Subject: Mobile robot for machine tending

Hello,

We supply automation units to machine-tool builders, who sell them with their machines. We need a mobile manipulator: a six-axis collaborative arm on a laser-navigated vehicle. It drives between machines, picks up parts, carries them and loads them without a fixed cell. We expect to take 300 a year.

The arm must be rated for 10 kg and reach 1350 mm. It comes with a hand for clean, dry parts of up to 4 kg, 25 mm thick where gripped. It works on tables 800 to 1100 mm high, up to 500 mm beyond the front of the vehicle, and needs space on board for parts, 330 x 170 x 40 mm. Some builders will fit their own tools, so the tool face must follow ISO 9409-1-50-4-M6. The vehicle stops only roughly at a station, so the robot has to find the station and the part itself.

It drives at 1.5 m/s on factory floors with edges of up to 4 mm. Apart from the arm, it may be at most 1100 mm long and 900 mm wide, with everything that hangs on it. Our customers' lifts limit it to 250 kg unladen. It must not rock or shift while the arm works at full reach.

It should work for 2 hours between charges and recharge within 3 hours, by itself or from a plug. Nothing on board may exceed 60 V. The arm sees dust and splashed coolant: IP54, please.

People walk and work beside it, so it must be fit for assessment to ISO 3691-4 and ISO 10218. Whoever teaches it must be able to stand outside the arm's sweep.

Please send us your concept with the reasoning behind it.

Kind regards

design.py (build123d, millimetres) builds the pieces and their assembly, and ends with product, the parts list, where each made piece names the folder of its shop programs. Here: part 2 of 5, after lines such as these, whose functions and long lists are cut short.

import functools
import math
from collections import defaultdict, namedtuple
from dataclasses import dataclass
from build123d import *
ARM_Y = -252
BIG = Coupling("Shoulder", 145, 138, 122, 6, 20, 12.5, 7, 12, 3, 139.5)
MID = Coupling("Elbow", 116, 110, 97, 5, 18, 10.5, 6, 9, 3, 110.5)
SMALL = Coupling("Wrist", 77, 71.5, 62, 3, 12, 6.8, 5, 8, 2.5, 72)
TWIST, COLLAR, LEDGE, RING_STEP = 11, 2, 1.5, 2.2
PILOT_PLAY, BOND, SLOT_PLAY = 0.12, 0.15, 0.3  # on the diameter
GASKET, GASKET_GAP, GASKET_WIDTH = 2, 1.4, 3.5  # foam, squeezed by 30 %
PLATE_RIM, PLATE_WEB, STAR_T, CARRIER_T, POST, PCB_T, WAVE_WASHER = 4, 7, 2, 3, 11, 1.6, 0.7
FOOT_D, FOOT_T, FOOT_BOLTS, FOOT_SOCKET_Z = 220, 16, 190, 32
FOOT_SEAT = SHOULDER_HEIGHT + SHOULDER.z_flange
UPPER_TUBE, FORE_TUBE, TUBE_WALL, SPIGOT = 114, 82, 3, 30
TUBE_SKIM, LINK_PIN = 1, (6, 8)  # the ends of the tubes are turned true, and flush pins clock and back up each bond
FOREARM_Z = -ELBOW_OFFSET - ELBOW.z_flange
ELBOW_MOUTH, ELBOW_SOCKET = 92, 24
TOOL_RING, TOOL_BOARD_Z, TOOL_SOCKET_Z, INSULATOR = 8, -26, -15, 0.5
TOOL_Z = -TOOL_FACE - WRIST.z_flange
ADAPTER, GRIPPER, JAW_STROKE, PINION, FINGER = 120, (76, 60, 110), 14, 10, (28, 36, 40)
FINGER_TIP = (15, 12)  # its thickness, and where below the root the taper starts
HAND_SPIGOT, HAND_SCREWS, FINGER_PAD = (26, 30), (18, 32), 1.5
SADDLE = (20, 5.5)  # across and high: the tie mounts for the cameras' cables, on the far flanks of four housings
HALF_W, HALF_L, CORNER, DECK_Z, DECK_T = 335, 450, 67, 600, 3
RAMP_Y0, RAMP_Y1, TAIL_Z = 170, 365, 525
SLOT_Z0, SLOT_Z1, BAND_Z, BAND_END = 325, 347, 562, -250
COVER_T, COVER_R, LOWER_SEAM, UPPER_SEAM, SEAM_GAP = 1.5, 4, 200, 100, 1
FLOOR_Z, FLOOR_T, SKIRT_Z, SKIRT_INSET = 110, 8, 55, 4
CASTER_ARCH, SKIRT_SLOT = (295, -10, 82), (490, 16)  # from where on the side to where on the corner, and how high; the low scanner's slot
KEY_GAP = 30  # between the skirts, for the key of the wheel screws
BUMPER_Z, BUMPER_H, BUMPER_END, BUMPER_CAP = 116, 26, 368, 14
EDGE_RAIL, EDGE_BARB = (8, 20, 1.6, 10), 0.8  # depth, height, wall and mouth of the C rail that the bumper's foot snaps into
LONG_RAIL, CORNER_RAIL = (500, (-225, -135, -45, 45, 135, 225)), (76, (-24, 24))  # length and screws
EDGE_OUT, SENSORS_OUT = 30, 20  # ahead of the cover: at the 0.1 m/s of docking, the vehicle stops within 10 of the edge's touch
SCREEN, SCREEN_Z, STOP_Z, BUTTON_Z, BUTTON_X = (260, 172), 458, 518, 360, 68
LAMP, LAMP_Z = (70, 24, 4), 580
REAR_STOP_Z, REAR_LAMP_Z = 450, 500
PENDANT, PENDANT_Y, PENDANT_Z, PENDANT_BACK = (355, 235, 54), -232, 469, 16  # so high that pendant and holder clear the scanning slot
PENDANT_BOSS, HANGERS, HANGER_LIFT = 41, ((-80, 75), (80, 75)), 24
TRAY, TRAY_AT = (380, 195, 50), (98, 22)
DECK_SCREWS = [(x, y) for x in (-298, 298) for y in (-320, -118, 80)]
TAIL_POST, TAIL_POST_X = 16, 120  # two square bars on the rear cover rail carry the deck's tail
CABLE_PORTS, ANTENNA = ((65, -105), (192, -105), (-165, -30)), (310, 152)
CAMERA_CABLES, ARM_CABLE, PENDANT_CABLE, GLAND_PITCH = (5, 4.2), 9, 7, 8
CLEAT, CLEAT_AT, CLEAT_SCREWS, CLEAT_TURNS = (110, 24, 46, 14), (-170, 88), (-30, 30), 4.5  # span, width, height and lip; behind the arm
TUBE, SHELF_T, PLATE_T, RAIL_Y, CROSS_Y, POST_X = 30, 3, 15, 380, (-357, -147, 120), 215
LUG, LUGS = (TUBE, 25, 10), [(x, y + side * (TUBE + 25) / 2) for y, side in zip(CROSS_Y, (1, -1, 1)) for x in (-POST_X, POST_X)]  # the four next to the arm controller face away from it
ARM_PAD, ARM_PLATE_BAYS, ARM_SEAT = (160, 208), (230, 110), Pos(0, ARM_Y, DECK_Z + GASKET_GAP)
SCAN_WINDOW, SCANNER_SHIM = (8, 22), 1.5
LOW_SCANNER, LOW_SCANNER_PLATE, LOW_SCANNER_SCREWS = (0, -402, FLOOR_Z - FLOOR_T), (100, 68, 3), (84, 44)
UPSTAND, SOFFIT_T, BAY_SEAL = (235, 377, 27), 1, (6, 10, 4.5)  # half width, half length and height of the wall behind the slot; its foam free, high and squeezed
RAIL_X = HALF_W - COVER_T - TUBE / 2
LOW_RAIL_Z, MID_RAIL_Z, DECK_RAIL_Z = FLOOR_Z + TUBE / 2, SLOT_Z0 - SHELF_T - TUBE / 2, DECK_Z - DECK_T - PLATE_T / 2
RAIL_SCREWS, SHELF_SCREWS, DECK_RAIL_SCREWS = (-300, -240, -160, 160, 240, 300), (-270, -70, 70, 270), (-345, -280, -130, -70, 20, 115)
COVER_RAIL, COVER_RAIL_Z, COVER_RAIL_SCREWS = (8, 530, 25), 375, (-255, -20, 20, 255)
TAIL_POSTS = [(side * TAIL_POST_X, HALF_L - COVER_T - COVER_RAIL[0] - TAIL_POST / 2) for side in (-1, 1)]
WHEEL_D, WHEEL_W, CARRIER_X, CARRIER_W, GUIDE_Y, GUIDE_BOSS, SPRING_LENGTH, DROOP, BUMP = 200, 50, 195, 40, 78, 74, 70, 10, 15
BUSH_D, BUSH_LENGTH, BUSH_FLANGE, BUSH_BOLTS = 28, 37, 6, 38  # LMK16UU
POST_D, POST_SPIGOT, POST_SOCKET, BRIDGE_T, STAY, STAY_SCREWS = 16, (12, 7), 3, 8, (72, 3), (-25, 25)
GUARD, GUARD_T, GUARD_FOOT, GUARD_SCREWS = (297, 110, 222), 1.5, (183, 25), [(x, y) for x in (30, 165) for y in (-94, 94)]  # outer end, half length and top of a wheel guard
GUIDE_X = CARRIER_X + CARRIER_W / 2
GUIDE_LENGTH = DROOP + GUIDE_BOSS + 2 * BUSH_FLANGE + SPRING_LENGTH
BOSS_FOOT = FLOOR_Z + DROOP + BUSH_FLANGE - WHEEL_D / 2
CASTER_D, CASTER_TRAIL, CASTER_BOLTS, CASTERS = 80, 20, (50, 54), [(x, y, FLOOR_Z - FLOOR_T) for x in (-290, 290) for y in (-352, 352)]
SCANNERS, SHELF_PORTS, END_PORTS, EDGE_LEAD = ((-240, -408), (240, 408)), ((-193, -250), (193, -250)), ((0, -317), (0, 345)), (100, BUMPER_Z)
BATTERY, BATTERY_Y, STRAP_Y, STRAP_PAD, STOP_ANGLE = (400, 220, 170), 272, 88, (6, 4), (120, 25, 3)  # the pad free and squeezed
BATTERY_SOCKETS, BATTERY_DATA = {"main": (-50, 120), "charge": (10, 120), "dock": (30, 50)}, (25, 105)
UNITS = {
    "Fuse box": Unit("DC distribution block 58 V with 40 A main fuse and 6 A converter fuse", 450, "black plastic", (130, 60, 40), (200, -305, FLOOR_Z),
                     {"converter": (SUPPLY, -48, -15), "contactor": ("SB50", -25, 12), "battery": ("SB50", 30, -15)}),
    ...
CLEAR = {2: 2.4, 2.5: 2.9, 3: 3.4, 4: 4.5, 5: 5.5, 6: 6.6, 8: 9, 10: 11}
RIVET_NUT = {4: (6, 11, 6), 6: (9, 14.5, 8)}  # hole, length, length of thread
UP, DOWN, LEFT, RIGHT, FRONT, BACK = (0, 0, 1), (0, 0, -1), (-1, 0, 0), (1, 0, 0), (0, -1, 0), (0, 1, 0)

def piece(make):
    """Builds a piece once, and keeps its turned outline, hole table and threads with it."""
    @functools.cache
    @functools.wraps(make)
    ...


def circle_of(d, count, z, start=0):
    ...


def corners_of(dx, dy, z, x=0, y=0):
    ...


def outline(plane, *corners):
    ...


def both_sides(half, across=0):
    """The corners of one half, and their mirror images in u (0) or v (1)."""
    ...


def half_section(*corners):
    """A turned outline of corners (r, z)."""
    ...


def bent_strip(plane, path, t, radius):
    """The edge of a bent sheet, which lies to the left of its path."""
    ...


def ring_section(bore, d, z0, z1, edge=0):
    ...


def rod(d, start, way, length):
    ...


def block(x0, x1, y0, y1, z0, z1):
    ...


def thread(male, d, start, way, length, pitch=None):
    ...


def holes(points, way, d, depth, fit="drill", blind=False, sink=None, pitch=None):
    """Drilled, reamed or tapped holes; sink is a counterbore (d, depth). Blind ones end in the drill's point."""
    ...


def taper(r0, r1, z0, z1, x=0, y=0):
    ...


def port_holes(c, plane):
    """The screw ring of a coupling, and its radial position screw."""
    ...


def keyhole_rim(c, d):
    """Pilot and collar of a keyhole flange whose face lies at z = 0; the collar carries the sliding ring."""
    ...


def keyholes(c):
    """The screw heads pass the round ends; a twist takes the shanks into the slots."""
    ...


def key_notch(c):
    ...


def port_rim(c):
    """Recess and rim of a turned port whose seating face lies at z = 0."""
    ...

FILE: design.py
@piece
def make_foot():
    z0, r = -FOOT_SEAT, BIG.d / 2
    with BuildPart() as foot:
        revolve(half_section((r - 7, z0, 1), (FOOT_D / 2, z0, 0.5), (FOOT_D / 2, z0 + FOOT_T, -3), (r, z0 + FOOT_T, -3), *port_rim(BIG),
                             (BIG.bolts / 2 - 8, 0, 0.5), (BIG.bolts / 2 - 8, -18), (r - 7, -18, -3)), Axis.Z)
        port_holes(BIG, Plane.XY)
        holes(circle_of(FOOT_BOLTS, 4, z0 + FOOT_T, 45), DOWN, CLEAR[10], FOOT_T, sink=(18, 5))
        holes(circle_of(FOOT_BOLTS, 2, z0 + FOOT_T), DOWN, 8.05, FOOT_T, "ream")
        holes([(r, 0, z0 + FOOT_SOCKET_Z)], LEFT, 20, 22, "tap", sink=(24, 2.5), pitch=1.5)
    return foot.part


def pin_holes(centre, d):
    """Two reamed holes that face each other across a link"""
    for side in (-1, 1):
        holes([Vector(centre) + Vector(0, side * d / 2, 0)], (0, -side, 0), LINK_PIN[0], TUBE_WALL + 1, "ream")


def tube_pins(length, socket):
    return (socket or SPIGOT) / 2, length - SPIGOT / 2


@piece
def make_link_tube(d, length, socket):
    """Both ends are faced and bored for a spigot; with a socket, the first is turned outside instead."""
    r, bore, skim = d / 2, d / 2 - TUBE_WALL, TUBE_SKIM / 2
    start = [(bore, 0), (r - skim, 0, 0.5), (r - skim, socket), (r, socket + skim)] if socket else [(bore, SPIGOT + 1), (bore + skim, SPIGOT + 0.5), (bore + skim, 0, 0.4), (r, 0, 0.3)]
    with BuildPart() as tube:
        revolve(half_section(*start, (r, length, 0.3), (bore + skim, length, 0.4), (bore + skim, length - SPIGOT - 0.5), (bore, length - SPIGOT - 1)), Axis.Z)
        for z in tube_pins(length, socket):
            pin_holes((0, 0, z), d)
    return tube.part


@piece
def make_link_end(c, tube, length):
    """A keyhole flange, the neck for the screw heads, and a spigot that is bonded and pinned in the tube."""
    neck, spigot, shoulder = c.bolts / 2 - c.keyhole / 2 - 1.5, (tube + TUBE_SKIM - BOND) / 2 - TUBE_WALL, c.recess + c.gap
    if c.d - tube > 20:
        flare = [(c.d / 2, shoulder + 9, -6), (tube / 2, length - 6, -10)]
    else:
        flare = [(c.d / 2, shoulder + 4), (tube / 2, length - 2)]
    with BuildPart() as end:
        revolve(half_section((neck - 5, 0, 1), *keyhole_rim(c, c.d), (neck, c.recess + COLLAR), (neck, shoulder - LEDGE), (c.ledge / 2, shoulder - LEDGE),
                             (c.ledge / 2, shoulder), (c.d / 2, shoulder), *flare, (tube / 2, length), (spigot, length), (spigot, length + SPIGOT, 1),
                             (spigot - 3, length + SPIGOT), (spigot - 3, length - 2), (neck - 5, shoulder + 3)), Axis.Z)
        extrude(keyholes(c), amount=c.recess + COLLAR, mode=Mode.SUBTRACT)
        extrude(key_notch(c), amount=c.recess - 0.5, mode=Mode.SUBTRACT)
        pin_holes((0, 0, length + SPIGOT / 2), 2 * spigot)
    return end.part


# Sections of the elbow: inner point (x, z), outer point (x, z), width
ELBOW_ROWS = [((58, 0), (-58, 0), 116), ((58.2, -1), (-56.5, -20), 115), ((59, -2), (-48, -47), 111), ((60.5, -2.6), (-27, -72), 104),
              ((62.5, -2.7), (4, -86.5), 96), ((65, -2.5), (38, -90.3), 90), ((68, -2.5), (68, -90.5), 88)]


def elbow_bend(wall):
    sections = []
    for (x0, z0), (x1, z1), width in ELBOW_ROWS:
        inner, outer = Vector(x0, 0, z0), Vector(x1, 0, z1)
        across = (inner - outer).normalized()
        plane = Plane((inner + outer) / 2, x_dir=across, z_dir=across.cross(Vector(BACK)))
        sections.append(Wire([Edge.make_ellipse((inner - outer).length / 2 - wall, width / 2 - wall, plane)]))
    return Solid.make_loft(sections)


def elbow_outside(stock=0):
    mouth = FORE_TUBE + 2 * TUBE_WALL
    with BuildPart() as outside:
        add(elbow_bend(0))
        Cylinder(MID.d / 2, MID.recess + stock, align=(Align.CENTER, Align.CENTER, Align.MIN))
        add(Solid.make_cylinder(mouth / 2, ELBOW_SOCKET + stock, Plane((ELBOW_MOUTH - ELBOW_SOCKET, 0, FOREARM_Z), x_dir=UP, z_dir=RIGHT)))
    return outside.part


def elbow_core(prints):
    """The hollow, which leaves a ring for the port's screws."""
    with BuildPart() as core:
        add(elbow_bend(4.5))
        add([rod(MID.d + 4, (0, 0, -14), UP, 20), block(ELBOW_MOUTH - ELBOW_SOCKET - 3, 200, -100, 100, -200, 100)], mode=Mode.SUBTRACT)
        add([rod(MID.bolts - 25, (0, 0, -24), UP, 24 + MID.recess + prints), rod(FORE_TUBE - 9, (50, 0, FOREARM_Z), RIGHT, ELBOW_MOUTH - 50 + prints)])
    return core.part


@piece
def make_elbow():
    """Turns from the elbow's output flange into the forearm tube."""
    with BuildPart() as elbow:
        add(elbow_outside())
        add(elbow_core(1), mode=Mode.SUBTRACT)
        add([rod(MID.pilot, (0, 0, 0), UP, 10), rod(FORE_TUBE - TUBE_SKIM + BOND, (ELBOW_MOUTH - ELBOW_SOCKET + 2, 0, FOREARM_Z), RIGHT, ELBOW_SOCKET)], mode=Mode.SUBTRACT)
        add(taper(MID.pilot / 2 - 0.5, MID.pilot / 2 + 0.5, MID.recess - 1, MID.recess), mode=Mode.SUBTRACT)
        port_holes(MID, Plane.XY)
        pin_holes((ELBOW_MOUTH - (ELBOW_SOCKET - 2) / 2, 0, FOREARM_Z), FORE_TUBE + 2 * TUBE_WALL)
    return elbow.part


@piece
def make_tool_ring():
    with BuildPart() as ring:
        revolve(half_section((22, -TOOL_RING - 2), (26.97, -TOOL_RING - 2, 0.5), (26.97, -TOOL_RING), (SMALL.d / 2, -TOOL_RING, 0.4), *port_rim(SMALL), (22, 0, 0.5)), Axis.Z)
        port_holes(SMALL, Plane.XY)
        holes(circle_of(SMALL.bolts + 2, 5, 0), DOWN, CLEAR[3], TOOL_RING, sink=(6, 3.5))
    return ring.part


@piece
def make_tool_flange():
    """Tool face to ISO 9409-1-50-4-M6."""
    with BuildPart() as flange:
        revolve(half_section((0, TOOL_Z + 5), (15.75, TOOL_Z + 5), (15.75, TOOL_Z, 0.5), (31.5, TOOL_Z, 0.5), (31.5, TOOL_Z + 6), (SMALL.d / 2, TOOL_Z + 6, 1),
                             (SMALL.d / 2, -TOOL_RING, 0.4), (27, -TOOL_RING, 0.5), (27, TOOL_BOARD_Z), (16, TOOL_BOARD_Z), (16, TOOL_BOARD_Z - 3), (0, TOOL_BOARD_Z - 3)), Axis.Z)
        holes(circle_of(50, 4, TOOL_Z, 45), UP, 6, 7.5, "tap", blind=True)
        holes([(25, 0, TOOL_Z)], UP, 6, 6, "ream", blind=True)
        holes(circle_of(SMALL.bolts + 2, 5, -TOOL_RING), DOWN, 3, 6.5, "tap", blind=True)
        holes(circle_of(40, 2, TOOL_BOARD_Z, 90), DOWN, 2.5, 5.5, "tap", blind=True)
        holes([(-SMALL.d / 2, 0, TOOL_SOCKET_Z)], RIGHT, 8, 12.5, "tap", sink=(11, 0.6), pitch=1)
    return flange.part


@piece
def make_tool_board():
    with BuildPart() as board:
        with BuildSketch():
            Circle(26)
        extrude(amount=PCB_T)
        holes(circle_of(40, 2, PCB_T, 90), DOWN, 2.7, PCB_T)
    return board.part


@piece
def make_insulator():
    """Keeps the tool board's underside off the flange"""
    with BuildPart() as sheet:
        with BuildSketch():
            Circle(26.8)
            Circle(15.5, mode=Mode.SUBTRACT)
            with PolarLocations(20, 2, 90):
                Circle(1.4, mode=Mode.SUBTRACT)
        extrude(amount=INSULATOR)
    return sheet.part


# ================================================================ gripper and cameras
PLATE_SCREWS = [(y, -ADAPTER - z) for y in (-21, 21) for z in (20, 40)]
CAMERA_SCREWS = [(y, z) for y in (-18, 18) for z in (-82, -97)]
CAMERA_X = GRIPPER[0] / 2 + 5
# The camera's body from the lens up: z, depth from the plate, half width, half width of its back, radius of its front corners
CAMERA_ROWS = ((-235, 44, 21, 12, 14), (-229, 48, 24, 13, 17), (-186, 52, 26, 13, 18), (-130, 57, 28, 13, 18), (-104, 58, 28, 23, 18), (-95, 57, 28, 23, 18), (-74, 33, 27, 23, 14), (-68, 22, 22, 19, 8))
CAMERA_LENS, CAMERA_FINS = (23, 30, 33), range(-216, -175, 8)  # the lens: from the plate, across and long
CAMERA_SOCKET = (CAMERA_X + 12, 0, CAMERA_ROWS[-1][0] + 5)
CAMERA_PLATE, PLATE_TIE = (-168, -29), (-22, -42)  # its lower and upper end; the slot for the cables' tie
READER_X, READER_D, READER_Z, READER_GAP, READER_FOOT = 127, 28, (-122, -78), 11, 4
READER_SCREWS = [(y, -112) for y in (-19, 19)]
JAW_Z = -ADAPTER - GRIPPER[2]
JAW_SCREWS = [(JAW_STROKE + x, 0) for x in (9, 18)]


@piece
def make_tool_adapter():
    """The column that keeps the cameras and their cables clear of the wrist; its flange is to ISO 9409-1-50-4-M6."""
    end, r = 10 - ADAPTER, HAND_SPIGOT[0] / 2
    with BuildPart() as adapter:
        revolve(half_section((11, end + HAND_SPIGOT[1] + 1), (r, end + HAND_SPIGOT[1] + 1), (r, end, 0.5), (19, end, 0.5),
                             (19, -10), (31.5, -10), (31.5, 0, 0.5), (15.72, 0), (15.72, 3, 0.5), (11, 3)), Axis.Z)
        holes(circle_of(50, 4, 0, 45), DOWN, CLEAR[6], 10)
        holes([(0, -25, 0)], DOWN, 6.05, 10, "ream")
        holes([(0, -19, z - ADAPTER) for z in HAND_SCREWS], BACK, 5.2, 7, sink=(9, 1))
    return adapter.part


@piece
def make_gripper_flange():
    """To ISO 9409-1-50-4-M6. It is screwed to the gripper on the bench; two cross screws then draw its spigot against the column's bore"""
    r, top = HAND_SPIGOT[0] / 2 - 0.02, 10 + HAND_SPIGOT[1]
    with BuildPart() as flange:
        revolve(half_section((4, -3), (15.72, -3, 0.5), (15.72, 0), (31.5, 0, 0.5), (31.5, 10, 0.5), (r, 10), (r, top, 1), (4, top)), Axis.Z)
        holes(circle_of(50, 4, 0, 45), UP, CLEAR[6], 10)
        holes([(0, -25, 0)], UP, 6.05, 10, "ream")
        holes([(0, -r, z) for z in HAND_SCREWS], BACK, 5, 10, "tap")
    return flange.part


@piece
def make_gripper():
    """A round flange that flares into the motor case, and a narrower guide for the jaws."""
    w, depth, length = GRIPPER
    with BuildPart() as case:
        for z, across, deep, radius in ((0, w, 40, 3), (9, w, 40, 3), (19, w, depth, 5), (length - 12, w, depth, 5), (length, 64, depth, 27)):
            with BuildSketch(Plane.XY.offset(JAW_Z + z)):
                RectangleRounded(across, deep, radius)
        loft(ruled=True)
        for side in (-1, 1):  # the seam of a cover, and its four screws, on each broad face
            with BuildSketch(Plane((0, side * depth / 2, JAW_Z + 58), x_dir=RIGHT, z_dir=(0, side, 0))):
                RectangleRounded(58, 68, 6)
                RectangleRounded(56, 66, 5, mode=Mode.SUBTRACT)
                with GridLocations(44, 54, 2, 2):
                    Circle(2.8)
            extrude(amount=-1, mode=Mode.SUBTRACT)
        add([block(-36, 36, -6.05, 6.05, JAW_Z, JAW_Z + 4), block(-36, 36, -9.05, 9.05, JAW_Z + 3.95, JAW_Z + 10.05), block(-36, 36, -8.5, 8.5, JAW_Z + 10, JAW_Z + 13.5),
             rod(5.1, (0, 0, JAW_Z + 13), UP, 11), rod(8.1, (0, 0, JAW_Z + 21.95), UP, 3.1), rod(31.5, (0, 0, -ADAPTER), DOWN, 4)], mode=Mode.SUBTRACT)
        add(rod(10, (0, depth / 2, -ADAPTER - 30), BACK, 6))
        holes(circle_of(50, 4, -ADAPTER, 45), DOWN, 6, 10, "tap")
        holes([(0, -25, -ADAPTER)], DOWN, 6, 6, "ream")
        holes([(w / 2, y, z) for y, z in PLATE_SCREWS], LEFT, 4, 9, "tap")
    return case.part


@piece
def make_jaw():
    x = JAW_STROKE
    with BuildPart() as jaw:
        add([block(x, 36, -6, 6, JAW_Z - 1, JAW_Z + 4), block(x, 36, -9, 9, JAW_Z + 4, JAW_Z + 10), block(-8, 30, PINION / 2 + 0.1, 8, JAW_Z + 10.2, JAW_Z + 13), block(x, 30, PINION / 2 + 0.1, 8, JAW_Z + 10, JAW_Z + 11)])
        holes([(*p, JAW_Z - 1) for p in JAW_SCREWS], UP, 4, 9, "tap")
    return jaw.part


@piece
def make_pinion():
    """Drives both racks"""
    with BuildPart() as pinion:
        revolve(half_section((0, 10.3), (PINION / 2, 10.3), (PINION / 2, 13.4), (2.5, 13.4), (2.5, 22), (4, 22), (4, 25), (0, 25)), Axis.Z)
    return pinion.part


def finger_face(x):
    """A V in the face centres round work."""
    return [(x, FINGER[1] / 2), (x, 10), (x + 2, 0, -8), (x, -10), (x, -FINGER[1] / 2)]


def finger_back():
    """From the root to the tip, as (x, z)."""
    root, tip = JAW_STROKE + FINGER[0], JAW_STROKE + FINGER_TIP[0]
    return [(root, -FINGER_TIP[1]), (tip, -FINGER[2])]


@piece
def make_finger():
    x, y = JAW_STROKE + FINGER[0], FINGER[1] / 2
    with BuildPart() as finger:
        extrude(outline(Plane.XY, (x, -y, -4), (x, y, -4), *finger_face(JAW_STROKE + 0.5 + FINGER_PAD)), amount=FINGER[2], dir=DOWN)
        holes([(*p, -FINGER[2]) for p in JAW_SCREWS], UP, CLEAR[4], FINGER[2], sink=(7.5, 30))
        extrude(outline(Plane.XZ, *finger_back(), (x, -FINGER[2])), amount=y, both=True, mode=Mode.SUBTRACT)
    return finger.part


@piece
def make_finger_pad():
    """At a friction of 0.7, two pads under 140 N hold 196 N"""
    with BuildPart() as pad:
        extrude(outline(Plane.XY, *finger_face(JAW_STROKE + 0.5), *finger_face(JAW_STROKE + 0.5 + FINGER_PAD)[::-1]), amount=FINGER[2], dir=DOWN)
    return pad.part


@piece
def make_camera_plate():
    with BuildPart() as plate:
        with BuildSketch(Plane.YZ.offset(CAMERA_X)):
            with Locations((0, sum(CAMERA_PLATE) / 2)):
                RectangleRounded(GRIPPER[1], CAMERA_PLATE[1] - CAMERA_PLATE[0], 4)
            with Locations(PLATE_TIE):
                SlotOverall(16, 6, rotation=90, mode=Mode.SUBTRACT)
            with Locations(*PLATE_SCREWS, *CAMERA_SCREWS):
                Circle(CLEAR[4] / 2, mode=Mode.SUBTRACT)
        extrude(amount=-5)
    return plate.part


@piece
def make_depth_camera():
    """A full, round-cornered body under a slanted shoulder, which tapers to its lens barrel."""
    (off, d, length), bottom, seat = CAMERA_LENS, CAMERA_ROWS[0][0], READER_X - READER_D / 2 - READER_GAP
    with BuildPart() as camera:
        loft([outline(Plane.XY.offset(z), *both_sides([(CAMERA_X, -back), (CAMERA_X + 11, -half, -4), (CAMERA_X + depth, -half, -radius)], 1)) for z, depth, half, back, radius in CAMERA_ROWS], ruled=True)
        add([block(CAMERA_X, CAMERA_X + 60, y, y + 10, z, z + 3) for z in CAMERA_FINS for y in (-33, 23)], mode=Mode.SUBTRACT)
        with BuildSketch(Plane.YZ.offset(seat)):
            with Locations((0, READER_SCREWS[0][1])):
                RectangleRounded(48, 16, 4)
        extrude(amount=-20)
        r = d / 2
        barrel = outline(Plane.XZ.shift_origin((CAMERA_X + off, 0, bottom)), (0, 0), (r, 0), (r, -10), (r - 1.5, -10), (r - 1.5, -14), (r, -14), (r, -23), (r - 1.5, -25),
                         (r - 1.5, -length, 1), (r - 4, -length), (r - 5, 2 - length), (0, 2 - length))
        revolve(barrel, Axis((CAMERA_X + off, 0, 0), UP))
        add(rod(14, CAMERA_SOCKET, DOWN, 6))
        holes([(CAMERA_X, y, z) for y, z in CAMERA_SCREWS], RIGHT, 4, 9, "tap")
        holes([(seat, y, z) for y, z in READER_SCREWS], LEFT, 4, 9, "tap")
    return camera.part


@piece
def make_code_reader():
    """A round-shouldered barrel on a foot. It reads the tags on station and tray, straight ahead; the depth camera watches the grip."""
    r, (low, high), seat = READER_D / 2, READER_Z, READER_X - READER_D / 2 - READER_GAP
    with BuildPart() as reader:
        barrel = outline(Plane.XZ.shift_origin((READER_X, 0, 0)), (0, high + 5), (5, high + 5), (5, high), (r, high, -7), (r, low + 4, -3), (r - 4, low), (r - 4, low - 8, 1), (r - 7, low - 8), (r - 7, low - 7), (0, low - 7))
        revolve(barrel, Axis((READER_X, 0, 0), UP))
        for width, out in ((48, READER_FOOT), (12, READER_GAP + 4)):
            with BuildSketch(Plane.YZ.offset(seat)):
                with Locations((0, READER_SCREWS[0][1])):
                    RectangleRounded(width, 12, 3)
            extrude(amount=out)
        holes([(seat, y, z) for y, z in READER_SCREWS], RIGHT, CLEAR[4], READER_FOOT)
    return reader.part


@piece
def make_cable_strap(tube):
    with BuildPart() as strap:
        with BuildSketch():
            Circle(tube / 2 + 2)
            with Locations((tube / 2 + 9, 0)):
                Circle(9)
                Circle(5.5, mode=Mode.SUBTRACT)
            Circle(tube / 2, mode=Mode.SUBTRACT)
        extrude(amount=4, both=True)
    return strap.part


@piece
def make_cable_saddle(m):
    """Its curved foot lies on the +x side of a housing, whose axis is z"""
    r, (d, height) = m.d / 2, SADDLE
    with BuildPart() as saddle:
        revolve(ring_section(2 * r, 2 * r + 3, -d, d), Axis.Z)
        add(rod(d, (0, 0, 0), RIGHT, 2 * r), mode=Mode.INTERSECT)
        add(rod(9, (r + 1, 0, 0), RIGHT, height - 1))
        add(block(r + 2, r + 4, -5, 5, -2.5, 2.5), mode=Mode.SUBTRACT)
    return saddle.part


@piece
def make_panel_part(d, pitch, behind, head, height, neck=0):
    """A button, socket or gland on a threaded barrel; the panel's face is z = 0."""
    stem = [(d / 2 + 3, 0), (d / 2 + 3, neck), (head / 2, neck)] if neck else [(head / 2, 0)]
    with BuildPart() as part:
        revolve(half_section((0, -behind), (d / 2, -behind), (d / 2, 0), *stem, (head / 2, height, -min(head, height - neck) / 3), (0, height)), Axis.Z)
        thread(True, d, (0, 0, 0), DOWN, behind, pitch)
    return part.part


@piece
def make_nut(d, pitch, flats, height):
    with BuildPart() as nut:
        with BuildSketch():
            RegularPolygon(flats / 2, 6, major_radius=False)
        extrude(amount=height)
        holes([(0, 0, 0)], UP, d, height, "tap", pitch=pitch)
    return nut.part


@piece
def make_arm_socket():
    with BuildPart() as socket:
        revolve(half_section((0, -9), (10, -9), (10, 0), (11.5, 0), (11.5, 20), (0, 20)), Axis.Z)
        thread(True, 20, (0, 0, 0), DOWN, 9, 1.5)
        thread(True, 23, (0, 0, 20), DOWN, 12, 1)
    return socket.part


@piece
def make_arm_plug():
    with BuildPart() as plug:
        revolve(half_section((11.5, 10), (14, 10, 1), (14, 32, 1), (12.5, 32), (12.5, 66), (10, 70), (10, 84, 2), (0, 84), (0, 20), (11.5, 20)), Axis.Z)
        thread(False, 23, (0, 0, 10), UP, 10, 1)
    return plug.part


# ================================================================ vehicle: frame and running gear
def nose_path(inset, end):
    """The front of the body's plan, anticlockwise from and to y = end."""
    w, y, corner = HALF_W - inset, inset - HALF_L, CORNER - inset * (2 - math.sqrt(2))
    return [(-w, end), (-w, y + corner), (corner - w, y), (w - corner, y), (w, y + corner), (w, end)]


def body_plan(inset, z):
    front = [(*p, -COVER_R) for p in nose_path(inset, 0)[1:-1]]
    return outline(Plane.XY.offset(z), *front, *[(-x, -y, r) for x, y, r in front])


def unit_screws(u):
    x, y, z = u.at
    return corners_of(u.size[0] + 16, u.size[1] - 20, z, x, y)


def unit_screws_at(z):
    return [p for u in UNITS.values() if u.at[2] == z for p in unit_screws(u)]


def strap_screws(z):
    return corners_of(BATTERY[0] + 30, 2 * STRAP_Y, z, 0, BATTERY_Y)


def battery_stop_screws(z):
    return corners_of(STOP_ANGLE[0] - 30, BATTERY[1] + 31, z, 0, BATTERY_Y)


def guide_places(z):
    return corners_of(2 * GUIDE_X, 2 * GUIDE_Y, z)


@piece
def make_floor_plate():
    wheel = CARRIER_X + CARRIER_W
    with BuildPart() as plate:
        extrude(body_plan(COVER_T + 0.5, FLOOR_Z), amount=FLOOR_T, dir=DOWN)
        half = [(30, 61, -8), (wheel, 61, -4), (wheel, 107, -8), (wheel + 61, 107, -8)]
        well = outline(Plane.XY.offset(FLOOR_Z), *half, *[(x, -y, r) for x, y, r in half[::-1]])
        extrude(well + Rot(0, 0, 180) * well, amount=FLOOR_T, dir=DOWN, mode=Mode.SUBTRACT)
        holes(guide_places(FLOOR_Z), DOWN, POST_SPIGOT[0], FLOOR_T, "ream")
        with BuildSketch(Plane(LOW_SCANNER)):
            RectangleRounded(62, 62, 5)
        extrude(amount=FLOOR_T, mode=Mode.SUBTRACT)
        holes([p for x, y, _ in CASTERS for p in corners_of(*CASTER_BOLTS, FLOOR_Z, x, y)], DOWN, 6, FLOOR_T, "tap")
        holes(strap_screws(FLOOR_Z) + battery_stop_screws(FLOOR_Z), DOWN, 6, FLOOR_T, "tap")
        guards = [(side * x, y, FLOOR_Z) for side in (-1, 1) for x, y in GUARD_SCREWS]
        holes(unit_screws_at(FLOOR_Z) + guards + corners_of(*LOW_SCANNER_SCREWS, FLOOR_Z, *LOW_SCANNER[:2]), DOWN, 4, FLOOR_T, "tap")
    return plate.part


@piece
def make_skirt(front):
    """Arched at the corners, where the casters swing out under the bumper."""
    start, end, top = CASTER_ARCH
    with BuildPart() as skirt:
        extrude(bent_strip(Plane.XY.offset(SKIRT_Z), nose_path(SKIRT_INSET, -KEY_GAP / 2), 3, COVER_R), amount=FLOOR_Z - FLOOR_T - SKIRT_Z, dir=UP)
        for side, face in zip((-1, 1), CORNER_FACES):
            across = [tuple(face.from_local_coords((side * end, 0, z)))[:2] for z in (-15, 0)]
            extrude(outline(Plane.XY, (side * HALF_W, -start), (side * (HALF_W - 15), -start), *across, (side * HALF_W, CORNER - HALF_L)), amount=top, dir=UP, mode=Mode.SUBTRACT)
        if front:
            with BuildSketch(FRONT_FACE):
                with Locations((0, LOW_SCANNER[2] - sum(SCAN_WINDOW) / 2)):
                    RectangleRounded(*SKIRT_SLOT, 3)
            extrude(amount=-10, mode=Mode.SUBTRACT)
    return skirt.part


@piece
def make_wheel_guard():
    """A roof over the tyre, and two walls that part the wheel wells from the power units and the battery."""
    (end, y, top), (foot, lip) = GUARD, GUARD_FOOT
    roof = [(-y, top), (y, top)]
    z = FLOOR_Z + GUARD_T
    with BuildPart() as guard:
        for x0, x1, leg in ((SEAM_GAP / 2, foot, [(y, z), (y - lip, z)]), (foot, foot + 2, [(y, z + 4)]), (foot + 2, end, [(y, FLOOR_Z + 0.5)])):
            extrude(bent_strip(Plane.YZ.offset(x0), [(-u, v) for u, v in leg[::-1]] + roof + leg, GUARD_T, 2), amount=x1 - x0, dir=RIGHT)
        add(block(0, CARRIER_X + CARRIER_W + 2, -2 * y, 2 * y, top - 4, top + 4), mode=Mode.SUBTRACT)
        pierce(Plane.XY.offset(FLOOR_Z), GUARD_SCREWS, 5)
    return guard.part


@piece
def make_low_scanner_plate():
    """Lies under the floor, whose underside is z = 0."""
    with BuildPart() as plate:
        with BuildSketch():
            RectangleRounded(*LOW_SCANNER_PLATE[:2], 5)
            Circle(25.5, mode=Mode.SUBTRACT)
            with Locations(*corners_of(48, 48, 0), *corners_of(*LOW_SCANNER_SCREWS, 0)):
                Circle(CLEAR[4] / 2, mode=Mode.SUBTRACT)
        extrude(amount=-LOW_SCANNER_PLATE[2])
    return plate.part


@piece
def make_frame_tube(length, drilled=False):
    """Square tube along y; a side rail takes the rivet nuts for covers, shelf and bridge stay."""
    with BuildPart() as tube:
        with BuildSketch(Plane.XZ):
            RectangleRounded(TUBE, TUBE, 4)
            RectangleRounded(TUBE - 6, TUBE - 6, 1, mode=Mode.SUBTRACT)
        extrude(amount=length / 2, both=True)
        if drilled:
            holes([(TUBE / 2, y, 0) for y in RAIL_SCREWS], LEFT, RIVET_NUT[4][0], 3)
            holes([(0, y, TUBE / 2) for y in SHELF_SCREWS], DOWN, RIVET_NUT[6][0], 3)
            holes([(-TUBE / 2, y, 0) for y in STAY_SCREWS], RIGHT, RIVET_NUT[6][0], 3)
    return tube.part

@piece
def make_shelf():
    """The floor of the upper bay, and the black sill of the scanning slot."""
    with BuildPart() as shelf:
        extrude(body_plan(COVER_T + 0.5, SLOT_Z0), amount=SHELF_T, dir=DOWN)
        with BuildSketch(Plane.XY.offset(SLOT_Z0)):
            with Locations(*[(x, y) for x in (-RAIL_X, RAIL_X) for y in SHELF_SCREWS]):
                Circle(3.5)
            with Locations(*LUGS):
                Circle(CLEAR[8] / 2)
            with Locations(*SHELF_PORTS):
                Circle(30)
            with Locations(*END_PORTS):
                Circle(20)
            with Locations(*SCANNERS):
                Circle(25.5)
                with GridLocations(48, 48, 2, 2):
                    Circle(CLEAR[4] / 2)
        extrude(amount=-SHELF_T, mode=Mode.SUBTRACT)
        holes(unit_screws_at(SLOT_Z0), DOWN, RIVET_NUT[4][0], SHELF_T)
    return shelf.part


@piece
def make_upstand():
    """Half of the wall behind the scanning slot, which keeps what lands on the sill out of the bay and its cable ports."""
    x, y, height = UPSTAND
    with BuildPart() as wall:
        extrude(bent_strip(Plane.XY.offset(SLOT_Z0), [(-x, 0), (-x, -y), (x, -y), (x, 0)], COVER_T, 2), amount=height, dir=UP)
    return wall.part


@piece
def make_bay_seal():
    """Round the top of the upstand, above the plane of the scan; drawn at its free thickness."""
    (x, y, top), (t, height, _) = UPSTAND, BAY_SEAL
    with BuildPart() as seal:
        with BuildSketch(Plane.XY.offset(SLOT_Z0 + top)):
            RectangleRounded(2 * (x + t), 2 * (y + t), COVER_T + 2 + t)
            RectangleRounded(2 * x, 2 * y, COVER_T + 2, mode=Mode.SUBTRACT)
        extrude(amount=-height)
    return seal.part


@piece
def make_deck_rail():
    """Flat bar along y, turned over for the left side; its outer edge is x = 0."""
    with BuildPart() as rail:
        add(block(-50, 0, -RAIL_Y, CROSS_Y[2] + TUBE / 2, -PLATE_T / 2, PLATE_T / 2))
        holes([(0, y, 0) for y in DECK_RAIL_SCREWS], LEFT, 4, 10, "tap", blind=True)
        holes([(x - HALF_W + COVER_T, y, PLATE_T / 2) for x, y in DECK_SCREWS if x > 0], DOWN, 8, PLATE_T, "tap")
    return rail.part


@piece
def make_cover_rail():
    """Flat bar along y behind the upper covers' lower edges; its outer face is x = 0."""
    t, length, height = COVER_RAIL
    with BuildPart() as rail:
        Box(t, length, height, align=(Align.MAX, Align.CENTER, Align.CENTER))
        holes([(0, y, 0) for y in COVER_RAIL_SCREWS], LEFT, 4, t, "tap")
    return rail.part


@piece
def make_tail_post():
    """Its top, under the deck, is z = 0."""
    with BuildPart() as post:
        Box(TAIL_POST, TAIL_POST, TAIL_Z - DECK_T - COVER_RAIL_Z + COVER_RAIL[2] / 2, align=(Align.CENTER, Align.CENTER, Align.MAX))
        holes([(0, 0, 0)], DOWN, 8, 16, "tap", blind=True)
    return post.part


@piece
def make_arm_plate():
    with BuildPart() as plate:
        with BuildSketch():
            RectangleRounded(2 * POST_X + TUBE, CROSS_Y[1] - CROSS_Y[0] + 14, 10)
            with Locations(*[(x + math.copysign(TUBE / 2, x), y - ARM_Y) for x, y in LUGS[:4]]):  # the driver's way to the lugs
                SlotCenterToCenter(TUBE, 15, mode=Mode.SUBTRACT)
            with GridLocations(2 * POST_X + TUBE, 0, 2, 1):  # the foot's load goes to the cross tubes, and none passes between them
                RectangleRounded(*ARM_PLATE_BAYS, 25, mode=Mode.SUBTRACT)
        extrude(amount=-PLATE_T)
        holes(circle_of(FOOT_BOLTS, 4, 0, 45), DOWN, 10, PLATE_T, "tap")
        holes(circle_of(FOOT_BOLTS, 2, 0), DOWN, 8, PLATE_T, "ream")
    return plate.part


@piece
def make_arm_pad():
    """The foot's seat, which stands through the deck and is faced after welding; its top is z = 0."""
    with BuildPart() as pad:
        with BuildSketch():
            Circle(ARM_PAD[1] / 2)
            Circle(ARM_PAD[0] / 2, mode=Mode.SUBTRACT)
            with Locations(*circle_of(FOOT_BOLTS, 4, 0, 45), *circle_of(FOOT_BOLTS, 2, 0)):
                Circle(CLEAR[10] / 2, mode=Mode.SUBTRACT)
        extrude(amount=-DECK_T - GASKET_GAP)
    return pad.part


@piece
def make_lug(tapped):
    """One at the foot of each post, and a tapped one on the cross tube below it."""
    with BuildPart() as lug:
        Box(*LUG, align=(Align.CENTER, Align.CENTER, Align.MAX))
        holes([(0, 0, 0)], DOWN, *((8, LUG[2], "tap") if tapped else (CLEAR[8], LUG[2])))
    return lug.part


def bush_seats():
    """A bushing in each end of both bosses, with z out of the boss."""
    return [Plane((x, y, CARRIER_W / 2), x_dir=RIGHT, z_dir=out) for y, out in ((BOSS_FOOT, FRONT), (BOSS_FOOT + GUIDE_BOSS, BACK)) for x in (-GUIDE_Y, GUIDE_Y)]


@piece
def make_wheel_carrier():
    """Rolls on two posts; the wheel's axis is z, and y is up."""
    top = BOSS_FOOT + GUIDE_BOSS
    half = [(50, -47, -8), (50, BOSS_FOOT, -9), (GUIDE_Y + 20, BOSS_FOOT), (GUIDE_Y + 20, top)]
    with BuildPart() as carrier:
        extrude(outline(Plane.XY, *half, *[(-c[0], *c[1:]) for c in half[::-1]]), amount=CARRIER_W, dir=UP)
        add([rod(80, (0, 0, 0), UP, CARRIER_W), *[rod(BUSH_D, seat.origin, BACK, GUIDE_BOSS) for seat in bush_seats()[:2]]], mode=Mode.SUBTRACT)
        holes(corners_of(80, 80, 0), UP, 6, 14, "tap", blind=True)
        holes([(0, top, CARRIER_W / 2)], FRONT, 8, 12, "tap", blind=True)
        for seats in (bush_seats()[:2], bush_seats()[2:]):
            holes([seat.from_local_coords(p) for seat in seats for p in circle_of(BUSH_BOLTS, 4, 0, 45)], -seats[0].z_dir, 4, 9.5, "tap", blind=True)
    return carrier.part


@piece
def make_guide_bush():
    """Flanged linear ball bushing. The wheel's 36 N m of cocking put 370 N on each, half of its rating, and cost under 10 N of friction."""
    with BuildPart() as bush:
        with BuildSketch():
            RectangleRounded(37, 37, 4)
        extrude(amount=BUSH_FLANGE)
        revolve(half_section((0, BUSH_FLANGE - BUSH_LENGTH), (BUSH_D / 2 - 0.005, BUSH_FLANGE - BUSH_LENGTH, 0.6), (BUSH_D / 2 - 0.005, 0), (0, 0)), Axis.Z)
        holes([(0, 0, BUSH_FLANGE)], DOWN, 16.04, BUSH_LENGTH)
        holes(circle_of(BUSH_BOLTS, 4, BUSH_FLANGE, 45), DOWN, CLEAR[4], BUSH_FLANGE, sink=(7.5, 4.1))
    return bush.part


@piece
def make_guide_post():
    """Ground h6 shaft. Its spigot sits in a hole of the floor, whose four are reamed H7 in one jig."""
    (d, long), top = POST_SPIGOT, GUIDE_LENGTH + POST_SOCKET
    with BuildPart() as post:
        revolve(half_section((0, 0), (d / 2 - 0.005, 0, 0.6), (d / 2 - 0.005, long), (POST_D / 2, long, 0.2), (POST_D / 2, long + top, 0.4), (0, long + top)), Axis.Z)
        holes([(0, 0, 0)], UP, 6, 15, "tap", blind=True)
        holes([(0, 0, long + top)], DOWN, 8, 17, "tap", blind=True)
    return post.part


@piece
def make_spring_bridge():
    with BuildPart() as bridge:
        with BuildSketch():
            SlotCenterToCenter(2 * GUIDE_Y, 36, rotation=90)
        extrude(amount=BRIDGE_T)
        for y in (-GUIDE_Y, GUIDE_Y):  # H7 sockets for the posts, bored in one set-up
            add([rod(POST_D, (0, y, 0), UP, POST_SOCKET), taper(POST_D / 2 + 0.3, POST_D / 2, 0, 0.3, 0, y), rod(CLEAR[8], (0, y, 0), UP, BRIDGE_T)], mode=Mode.SUBTRACT)
        holes([(0, y, BRIDGE_T) for y in STAY_SCREWS], DOWN, 6, BRIDGE_T, "tap")
    return bridge.part


@piece
def make_bridge_stay():
    """Ties the bridge to the side rail: the wheel's 36 N m become 220 N across each end of the posts, and their seats bear under 150 MPa. Slots take up the weldment's scatter."""
    (width, t), x, z = STAY, RAIL_X - TUBE / 2, FLOOR_Z + GUIDE_LENGTH + BRIDGE_T
    with BuildPart() as stay:
        extrude(bent_strip(Plane.XZ, [(GUIDE_X - 12, z), (x, z), (x, MID_RAIL_Z + 12)], t, t), amount=width / 2, both=True)
        for plane in (Plane((GUIDE_X, 0, z), x_dir=RIGHT, z_dir=UP), Plane((x, 0, MID_RAIL_Z), x_dir=UP, z_dir=LEFT)):
            with BuildSketch(plane):
                with Locations(*[(0, y) for y in STAY_SCREWS]):
                    SlotOverall(10, 7)
            extrude(amount=t, mode=Mode.SUBTRACT)
    return stay.part


@piece
def make_gear_motor():
    with BuildPart() as motor:
        with BuildSketch():
            RectangleRounded(98, 98, 8)
        extrude(amount=-10)
        with BuildSketch():
            RectangleRounded(60, 60, 7)
        extrude(amount=-155)
        revolve(half_section((0, 0), (39.97, 0), (39.97, CARRIER_W, 1), (30.05, CARRIER_W), (30.05, 32.05), (34.05, 32.05), (34.05, 23.95), (0, 23.95)), Axis.Z)
        add([rod(14, (0, 30, z), BACK, 8) for z in (-100, -135)])
        holes(corners_of(80, 80, 0), DOWN, CLEAR[6], 10)
    return motor.part


@piece
def make_gear_output():
    with BuildPart() as output:
        revolve(half_section((0, 24), (34, 24), (34, 32), (30, 32), (30, CARRIER_W + 4), (15, CARRIER_W + 4), (15, CARRIER_W + 9, 0.5), (0, CARRIER_W + 9)), Axis.Z)
        holes(circle_of(46, 6, CARRIER_W + 4), DOWN, 6, 14, "tap")
    return output.part


@piece
def make_drive_wheel():
    r, z = WHEEL_D / 2, CARRIER_W + 4
    with BuildPart() as wheel:
        revolve(half_section((15.03, z, 0.5), (r, z, -5), (r, z + WHEEL_W, -5), (r - 22, z + WHEEL_W), (r - 26, z + 14), (15.03, z + 14)), Axis.Z)
        holes(circle_of(46, 6, z), UP, CLEAR[6], 14)
    return wheel.part


@piece
def make_caster_plate():
    with BuildPart() as plate:
        with BuildSketch():
            RectangleRounded(CASTER_BOLTS[0] + 16, CASTER_BOLTS[1] + 16, 10)
        extrude(amount=-4)
        revolve(half_section((0, -4), (8, -4), (8, -16.1), (14, -16.1), (14, -19), (0, -19)), Axis.Z)
        add([rod(11, p, DOWN, 5) for p in corners_of(*CASTER_BOLTS, 0)])
        holes(corners_of(*CASTER_BOLTS, 0), DOWN, CLEAR[6], 5)
    return plate.part


CASTER_AXLE = (0, CASTER_TRAIL, CASTER_D / 2 - FLOOR_Z + FLOOR_T)


@piece
def make_caster_fork():
    _, y, z = CASTER_AXLE
    with BuildPart() as fork:
        revolve(ring_section(16.1, 62, -16.05, -4.05), Axis.Z)
        for x in (-19, 16):
            extrude(outline(Plane.YZ.offset(x), (-22, -15), (y - 10, z - 11, -6), (y + 14, z - 11, -6), (22, -15)), amount=3, dir=RIGHT)
        add(rod(10, (-19.5, y, z), RIGHT, 39))
    return fork.part


@piece
def make_battery():
    w, depth, height = BATTERY
    with BuildPart() as battery:
        add(block(-w / 2, w / 2, -depth / 2, depth / 2, 0, height))
        fillet(battery.edges().group_by(Axis.Z)[-1].filter_by(Axis.X), 5)
        add([block(w / 2, w / 2 + 8, y - 20, y + 20, z - 10, z + 10) for y, z in BATTERY_SOCKETS.values()])
        add(rod(10, (BATTERY_DATA[0], depth / 2, BATTERY_DATA[1]), BACK, 2))
        add([block(x - 45, x + 45, depth / 2 - 25, depth / 2, 115, 140) for x in (-120, 120)], mode=Mode.SUBTRACT)  # grips, by which it is drawn out to the rear
    return battery.part


@piece
def make_battery_strap():
    """Holds the battery sideways, and presses it down through a foam pad."""
    x, height = BATTERY[0] / 2 + 0.5, BATTERY[2] + STRAP_PAD[1]
    with BuildPart() as strap:
        extrude(bent_strip(Plane.XZ, [(-x - 25, 0), (-x, 0), (-x, height), (x, height), (x, 0), (x + 25, 0)], 2, 2), amount=15, both=True)
        add([rod(7, (p[0], 0, 0), UP, 2) for p in strap_screws(0)[::2]], mode=Mode.SUBTRACT)
    return strap.part


@piece
def make_battery_stop():
    """Angle along x, before and behind the battery."""
    length, leg, t = STOP_ANGLE
    with BuildPart() as stop:
        extrude(outline(Plane.YZ, (0, 0), (leg, 0), (leg, t), (t, t), (t, leg), (0, leg)), amount=length / 2, both=True)
        holes([(p[0], 15, t) for p in battery_stop_screws(0)[::2]], DOWN, CLEAR[6], t)
    return stop.part


@piece
def make_unit(name):
    """A bought electrical unit: case, mounting ears, and its sockets on top."""
    u = UNITS[name]
    w, depth, height = u.size
    with BuildPart() as unit:
        add([block(-w / 2, w / 2, -depth / 2, depth / 2, 0, height), block(-w / 2 - 15, w / 2 + 15, -depth / 2, depth / 2, 0, 3)])
        add([block(-w / 2 + 10, w / 2 - 10, y - 2, y + 2, z, z + 4) for y in (-depth / 2, depth / 2) for z in range(10, height - 10, 10)], mode=Mode.SUBTRACT)
        for kind, x, y in u.sockets.values():
            half = 19 if kind == "SB50" else 11
            add(rod(14, (x, y, height), UP, 4) if kind[:3] in ("M12", "SMA") else block(x - half, x + half, y - 8.5, y + 8.5, height, height + 4))
        holes(corners_of(w + 16, depth - 20, 3), DOWN, CLEAR[4], 3)
    return unit.part


@piece
def make_scanner():
    """Its case lies behind the plate that carries it, and its head stands in the slot."""
    low, high = SCAN_WINDOW
    with BuildPart() as scanner:
        with BuildSketch():
            RectangleRounded(60, 60, 5)
        extrude(amount=-55)
        revolve(half_section((0, 0), (25, 0), (25, low), (21, low), (24, high), (25, high), (25, high + 3, -2), (0, high + 3)), Axis.Z)
        add([rod(14, (30, 0, -44), RIGHT, 4), rod(14, (0, 30, -44), BACK, 4)])
        holes(corners_of(48, 48, 0), DOWN, 4, 9, "tap")
    return scanner.part


@piece
def make_scanner_shim():
    with BuildPart() as shim:
        with BuildSketch():
            RectangleRounded(60, 60, 5)
            Circle(25.5, mode=Mode.SUBTRACT)
            with GridLocations(48, 48, 2, 2):
                Circle(CLEAR[4] / 2, mode=Mode.SUBTRACT)
        extrude(amount=SCANNER_SHIM)
    return shim.part


@piece
def make_tie_mount(size=18, height=5, slot=(1.5, 3.6)):
    """The cable lies along x, over the bridge."""
    r, bridge, base = size / 2, max(size / 4, 2.5), 0.3 * height
    with BuildPart() as mount:
        add([block(-r, r, -r, r, 0, base), block(-bridge, bridge, -2.5, 2.5, base, height)])
        add(block(-0.6 * bridge, 0.6 * bridge, -3, 3, *slot), mode=Mode.SUBTRACT)
    return mount.part


@piece
def make_grommet(d, sheet, wall):
    r, lip = d / 2, round(2 * wall / 3, 1)
    with BuildPart() as grommet:
        revolve(half_section((r - wall, -sheet - lip, lip / 2), (r + lip, -sheet - lip), (r + lip, -sheet), (r, -sheet), (r, 0), (r + wall, 0), (r + wall, lip), (r - wall, lip, lip / 2)), Axis.Z)
    return grommet.part


def gland_holes(cables):
    return [GLAND_PITCH * (k - (len(cables) - 1) / 2) for k in range(len(cables))]


@piece
def make_deck_gland(cables):
    """Split rubber cable entry, which seals the deck's hole and grips each cable in a hole of its own."""
    with BuildPart() as gland:
        revolve(half_section((0, -DECK_T - 2), (22, -DECK_T - 2, 1), (22, -DECK_T), (20, -DECK_T), (20, 0), (23, 0), (23, 4, -2), (0, 4)), Axis.Z)
        add([rod(d, (x, 0, 4), DOWN, DECK_T + 6) for d, x in zip(cables, gland_holes(cables))], mode=Mode.SUBTRACT)
    return gland.part


@piece
def make_cable_clip():
    """The pendant's cable snaps in from above, and lies along x."""
    d = PENDANT_CABLE
    with BuildPart() as clip:
        add([block(-9, 9, -9, 9, 0, 1.5), block(-5, 5, -3, 3, 0, d), rod(d + 3, (-5, 0, d + 1), RIGHT, 10)])
        add([rod(d, (-5, 0, d + 1), RIGHT, 10), block(-5, 5, 1 - d / 2, d / 2 - 1, d + 1, 2 * d)], mode=Mode.SUBTRACT)
    return clip.part


@piece
def make_cleat():
    """The spare turns of the pendant's cable are wound round its two horns."""
    span, width, height, lip = CLEAT
    horn = [(span / 2, 0), (span / 2, height), (span / 2 + lip, height)]
    with BuildPart() as cleat:
        extrude(bent_strip(Plane.YZ, [(-y, z) for y, z in horn[::-1]] + horn, 2, 2), amount=width / 2, both=True)
        fillet([e for e in cleat.edges().filter_by(Axis.Z) if e.length < 2.1], 5)
        pierce(Plane.XY, [(0, y) for y in CLEAT_SCREWS], CLEAR[4])
    return cleat.part


# ================================================================ vehicle: covers and what they carry
FRONT_FACE = Plane((0, -HALF_L, 0), x_dir=RIGHT, z_dir=FRONT)
REAR_FACE = Plane((0, HALF_L, 0), x_dir=LEFT, z_dir=BACK)
RIGHT_FACE = Plane((HALF_W, 0, 0), x_dir=BACK, z_dir=RIGHT)
CORNER_FACES = [Plane((side * (HALF_W - CORNER / 2), CORNER / 2 - HALF_L, 0), x_dir=(1, side, 0), z_dir=(side, -1, 0)) for side in (-1, 1)]
REAR_CORNERS = [Plane((side * (HALF_W - CORNER / 2), HALF_L - CORNER / 2, 0), x_dir=(-1, side, 0), z_dir=(side, 1, 0)) for side in (-1, 1)]
SERVICE_FACE = REAR_CORNERS[1].offset(-COVER_T - 1)
SCREEN_SCREWS = [p[:2] for p in corners_of(SCREEN[0] - 14, SCREEN[1] - 40, 0, 0, SCREEN_Z)]
HOLDER_STUDS = [(PENDANT_Y + x, PENDANT_Z + y) for x, y in HANGERS]
HOLDER_SCREWS = [(y, z - 110) for y, z in HOLDER_STUDS]
SEAM_SCREWS, TAIL_SCREWS = [y - UPPER_SEAM for y in COVER_RAIL_SCREWS], [(x, COVER_RAIL_Z) for x in COVER_RAIL_SCREWS[::3]]
# The sensor bracket, measured from its lens. Wings, stem and lens boss: how far each stands out, and the right half of its outline
BRACKET_FACE = FRONT_FACE.shift_origin((0, -HALF_L, 263))
BRACKET_STEPS = ((8, [(26, -46, -6), (29, 7, -14), (48, 24, -8), (48, 55, -5)]),
                 (15, [(22, -42, -4), (26, 50, -5)]),
                 (SENSORS_OUT, [(16, -20, -8), (18, 13, -12), (10, 33, -5)]))
BRACKET_BEVEL, BRACKET_SCREWS = 2, both_sides([(33, 26), (38, 44)])
DOCK_LENS, DOCK_CAMERA = 22, (30, 18)  # width and depth of its case behind the cover
RANGE_WINDOW, RANGE_WINDOW_AT, RANGE_SENSOR = (36, 8), (0, -34), (40, 22, 14)
DOCK_CAMERA_SCREWS, RANGE_SENSOR_SCREWS = both_sides([(19, 0)]), both_sides([(15, -23)])
EDGE_SOCKET = 4  # how far a bumper's socket reaches in from the cover's face
OBSTACLE, OBSTACLE_Z, SOUNDER_AT = (58, 24), SLOT_Z1 + 12, (60, 308)
OBSTACLE_SCREWS = [(x, OBSTACLE_Z) for x in (-20, 20)]
CONTACTS, CONTACTS_Z = (130, 50, 12), 190
CONTACT_SCREWS = [(x, CONTACTS_Z) for x in (-55, 55)]
MAIN_SWITCH, CHARGE_SOCKET, BRAKE_RELEASE, FAN_AT = (10, 185), (10, 235), (10, 149), (0, 430)
SERVICE_PANEL, SERVICE_WINDOW, SERVICE_WINDOW_Z = (76, 152, 3), (60, 118), 194
FAN_SCREWS = [p[:2] for p in corners_of(71.5, 71.5, 0, *FAN_AT)]


def pierce(face, points, d):
    add([rod(d, face.from_local_coords((*p, 3)), -face.z_dir, 6) for p in points], mode=Mode.SUBTRACT)


def side_holes(ys, zs):
    add([rod(5, (-HALF_W - 5, y, z), RIGHT, 2 * HALF_W + 10) for y in ys for z in zs], mode=Mode.SUBTRACT)


def far_corners(part, t, axis):
    """The corners of the sheet's edges that lie farthest along the axis."""
    return [e for e in part.edges().group_by(axis)[-1] if e.length < t + 0.1]


def end_cover(seam, z, rear):
    return Rot(0, 0, 180 * rear) * bent_strip(Plane.XY.offset(z), nose_path(0, -seam - SEAM_GAP / 2), COVER_T, COVER_R)


def deck_path(drop):
    return [(HALF_L, TAIL_Z - drop), (RAMP_Y1, TAIL_Z - drop), (RAMP_Y0, DECK_Z - drop), (-HALF_L, DECK_Z - drop)]


@piece
def make_lower_end_cover(rear):
    z = FLOOR_Z - FLOOR_T
    with BuildPart() as cover:
        extrude(end_cover(LOWER_SEAM, z, rear), amount=SLOT_Z0 - z, dir=UP)
        side_holes(RAIL_SCREWS[-2:] if rear else RAIL_SCREWS[:2], (LOW_RAIL_Z, MID_RAIL_Z))
        end = REAR_FACE if rear else FRONT_FACE
        pierce(end, [EDGE_LEAD], 10)
        for face, (_, screws) in [(end, LONG_RAIL)] + [(corner, CORNER_RAIL) for corner in CORNER_FACES if not rear]:
            pierce(face, [(x, BUMPER_Z) for x in screws], CLEAR[4])
        if rear:
            with BuildSketch(REAR_CORNERS[1]):
                with Locations((0, SERVICE_WINDOW_Z)):
                    RectangleRounded(*SERVICE_WINDOW, 6)
            extrude(amount=-COVER_T, mode=Mode.SUBTRACT)
            pierce(REAR_FACE, [(0, CONTACTS_Z)], 22.4)
            pierce(REAR_FACE, CONTACT_SCREWS, CLEAR[4])
        else:
            pierce(BRACKET_FACE, BRACKET_SCREWS, CLEAR[4])
            pierce(BRACKET_FACE, DOCK_CAMERA_SCREWS + RANGE_SENSOR_SCREWS, CLEAR[3])
            pierce(BRACKET_FACE, [(0, 0)], DOCK_LENS + 2)
            pierce(FRONT_FACE, [SOUNDER_AT], 16.4)
            with BuildSketch(BRACKET_FACE):
                with Locations(RANGE_WINDOW_AT):
                    SlotOverall(RANGE_WINDOW[0] + 1, RANGE_WINDOW[1] + 1)
            extrude(amount=-COVER_T, mode=Mode.SUBTRACT)
    return cover.part


@piece
def make_service_panel():
    """Stands on the floor behind a window of the rear cover, which comes off without touching its wires: x across, y up, its face is z = 0"""
    width, height, t = SERVICE_PANEL
    with BuildPart() as panel:
        extrude(outline(Plane.XY, (-width / 2, FLOOR_Z), (width / 2, FLOOR_Z), (width / 2, FLOOR_Z + height, -4), (-width / 2, FLOOR_Z + height, -4)), amount=t, dir=DOWN)
        pierce(Plane.XY, (MAIN_SWITCH, CHARGE_SOCKET), 22.4)
        pierce(Plane.XY, [BRAKE_RELEASE], 16.4)
    return panel.part


@piece
def make_soffit(seam):
    """The roof of the scanning slot, from an upper cover's lower edge to the seal on the upstand"""
    (x, y), end = (half + BAY_SEAL[2] for half in UPSTAND[:2]), -seam - SEAM_GAP / 2
    start, *corners, finish = nose_path(COVER_T, end)
    inside = [(x, end, 2), (x, -y, -COVER_T - 2 - BAY_SEAL[2])]
    with BuildPart() as soffit:
        extrude(outline(Plane.XY.offset(SLOT_Z1), start, *[(*p, -COVER_R) for p in corners], finish, *inside, *[(-c[0], *c[1:]) for c in inside[::-1]]), amount=SOFFIT_T, dir=UP)
    return soffit.part


@piece
def make_side_cover():
    """A flat panel about the plane x = 0."""
    z0, z1 = FLOOR_Z - FLOOR_T, SLOT_Z0
    screws = [(y, z) for y in RAIL_SCREWS[2:4] for z in (LOW_RAIL_Z, MID_RAIL_Z)]
    with BuildPart() as cover:
        with BuildSketch(Plane.YZ):
            with Locations((0, (z0 + z1) / 2)):
                RectangleRounded(2 * LOWER_SEAM - SEAM_GAP, z1 - z0, 1)
            with Locations(*screws):
                Circle(2.5, mode=Mode.SUBTRACT)
        extrude(amount=COVER_T / 2, both=True)
    return cover.part


@piece
def make_upper_front_cover():
    with BuildPart() as cover:
        extrude(end_cover(UPPER_SEAM, SLOT_Z1, False), amount=DECK_Z - DECK_T - 0.5 - SLOT_Z1, dir=UP)
        with BuildSketch(FRONT_FACE):
            with Locations((0, SCREEN_Z)):
                RectangleRounded(SCREEN[0] - 28, SCREEN[1] - 18, 3)
        extrude(amount=-COVER_T, mode=Mode.SUBTRACT)
        side_holes(DECK_RAIL_SCREWS[:3], [DECK_RAIL_Z])
        side_holes(SEAM_SCREWS[:2], [COVER_RAIL_Z])
        pierce(FRONT_FACE, SCREEN_SCREWS, CLEAR[4])
        pierce(FRONT_FACE, [(-BUTTON_X, BUTTON_Z), (BUTTON_X, BUTTON_Z)], 16.4)
        pierce(RIGHT_FACE, HOLDER_SCREWS + HOLDER_STUDS, CLEAR[4])
        for face in CORNER_FACES:
            pierce(face, [(0, STOP_Z)], 22.4)
            pierce(face, [(0, LAMP_Z)], 16.4)
        pierce(FRONT_FACE, OBSTACLE_SCREWS, CLEAR[4])
        pierce(FRONT_FACE, [(0, OBSTACLE_Z)], 13)
    return cover.part


@piece
def make_upper_rear_cover():
    with BuildPart() as cover:
        extrude(end_cover(-UPPER_SEAM, SLOT_Z1, True), amount=DECK_Z - SLOT_Z1, dir=UP)
        extrude(outline(Plane.YZ, *deck_path(DECK_T + 0.5), (-HALF_L, 700), (HALF_L + 5, 700), (HALF_L + 5, TAIL_Z)), amount=HALF_W + 5, both=True, mode=Mode.SUBTRACT)
        side_holes(DECK_RAIL_SCREWS[3:], [DECK_RAIL_Z])
        side_holes(SEAM_SCREWS[2:], [COVER_RAIL_Z])
        pierce(REAR_FACE, TAIL_SCREWS, 5)
        pierce(REAR_FACE, FAN_SCREWS, CLEAR[4])
        for face in REAR_CORNERS:
            pierce(face, [(0, REAR_STOP_Z)], 22.4)
            pierce(face, [(0, REAR_LAMP_Z)], 16.4)
        with BuildSketch(REAR_FACE):  # the fan's inlet
            with Locations(FAN_AT):
                with GridLocations(0, 9, 1, 7):
                    SlotOverall(60, 5)
        extrude(amount=-COVER_T, mode=Mode.SUBTRACT)
    return cover.part


@piece
def make_edge_band():
    tip = BAND_END + 60
    with BuildPart() as band:
        extrude(bent_strip(Plane.XY.offset(BAND_Z), nose_path(-COVER_T, tip), COVER_T, COVER_R), amount=DECK_Z - BAND_Z, dir=UP)
        extrude(outline(Plane.YZ, (BAND_END, DECK_Z), (tip, BAND_Z + 8), (tip, DECK_Z)), amount=HALF_W + 5, both=True, mode=Mode.SUBTRACT)
        side_holes(DECK_RAIL_SCREWS[:2], [DECK_RAIL_Z])
        for face in CORNER_FACES:
            pierce(face, [(0, LAMP_Z)], 16.4)
    return band.part


@piece
def make_signal_lamp():
    """A flat smoked lens on a threaded stud; the panel's face is z = 0."""
    with BuildPart() as lamp:
        with BuildSketch():
            RectangleRounded(*LAMP[:2], 4)
        extrude(amount=LAMP[2])
        fillet(lamp.edges().group_by(Axis.Z)[-1], 2)
        add(rod(16, (0, 0, 0), DOWN, 10))
        thread(True, 16, (0, 0, 0), DOWN, 10, 1)
    return lamp.part


TRAY_SCREWS = [p[:2] for p in corners_of(TRAY[0] - 80, TRAY[1] - 80, 0, *TRAY_AT)]
CLEAT_BOLTS = [(CLEAT_AT[0], CLEAT_AT[1] + y) for y in CLEAT_SCREWS]


@piece
def make_deck():
    with BuildPart() as deck:
        extrude(bent_strip(Plane.YZ, deck_path(0), DECK_T, COVER_R), amount=HALF_W, both=True)
        extrude(body_plan(0, DECK_Z), amount=100, dir=DOWN, mode=Mode.INTERSECT)
        top = Plane.XY.offset(DECK_Z)
        pierce(top, DECK_SCREWS, CLEAR[8])
        pierce(Plane.XY.offset(TAIL_Z), TAIL_POSTS, 10)
        pierce(top, [(0, ARM_Y)], ARM_PAD[1] + 2)
        pierce(top, TRAY_SCREWS + CLEAT_BOLTS, CLEAR[4])
        pierce(top, CABLE_PORTS, 40)
        pierce(top, [ANTENNA], 16.4)
    return deck.part


@piece
def make_tray():
    (w, depth, height), t = TRAY, 2
    with BuildPart() as tray:
        extrude(bent_strip(Plane.XZ, [(-w / 2, height), (-w / 2, 0), (w / 2, 0), (w / 2, height)], t, t), amount=depth / 2 - 2 * t - 0.5, both=True)
        extrude(bent_strip(Plane.YZ, [(-depth / 2, height), (-depth / 2, 0), (depth / 2, 0), (depth / 2, height)], t, t), amount=w / 2 - 2 * t - 0.5, both=True)
        fillet(far_corners(tray, t, Axis.Z), 4)
        pierce(Plane.XY, [(x - TRAY_AT[0], y - TRAY_AT[1]) for x, y in TRAY_SCREWS], CLEAR[4])
    return tray.part


def rail_section():
    """Out from the cover, and up."""
    depth, height, wall, mouth = EDGE_RAIL
    half = [(0, height / 2), (depth, height / 2), (depth, mouth / 2), (depth - wall, mouth / 2), (depth - wall, height / 2 - wall), (wall, height / 2 - wall)]
    return half + [(u, -v) for u, v in half[::-1]]


@piece
def make_edge_rail(length, screws, lead=False):
    """Extruded C rail along x; its back is z = 0."""
    wall = EDGE_RAIL[2]
    with BuildPart() as rail:
        extrude(outline(Plane.ZY, *rail_section()), amount=length / 2, both=True)
        holes([(x, 0, wall) for x in screws], DOWN, CLEAR[4], wall)
        if lead:
            holes([(EDGE_LEAD[0], 0, wall)], DOWN, 9, wall)
    return rail.part
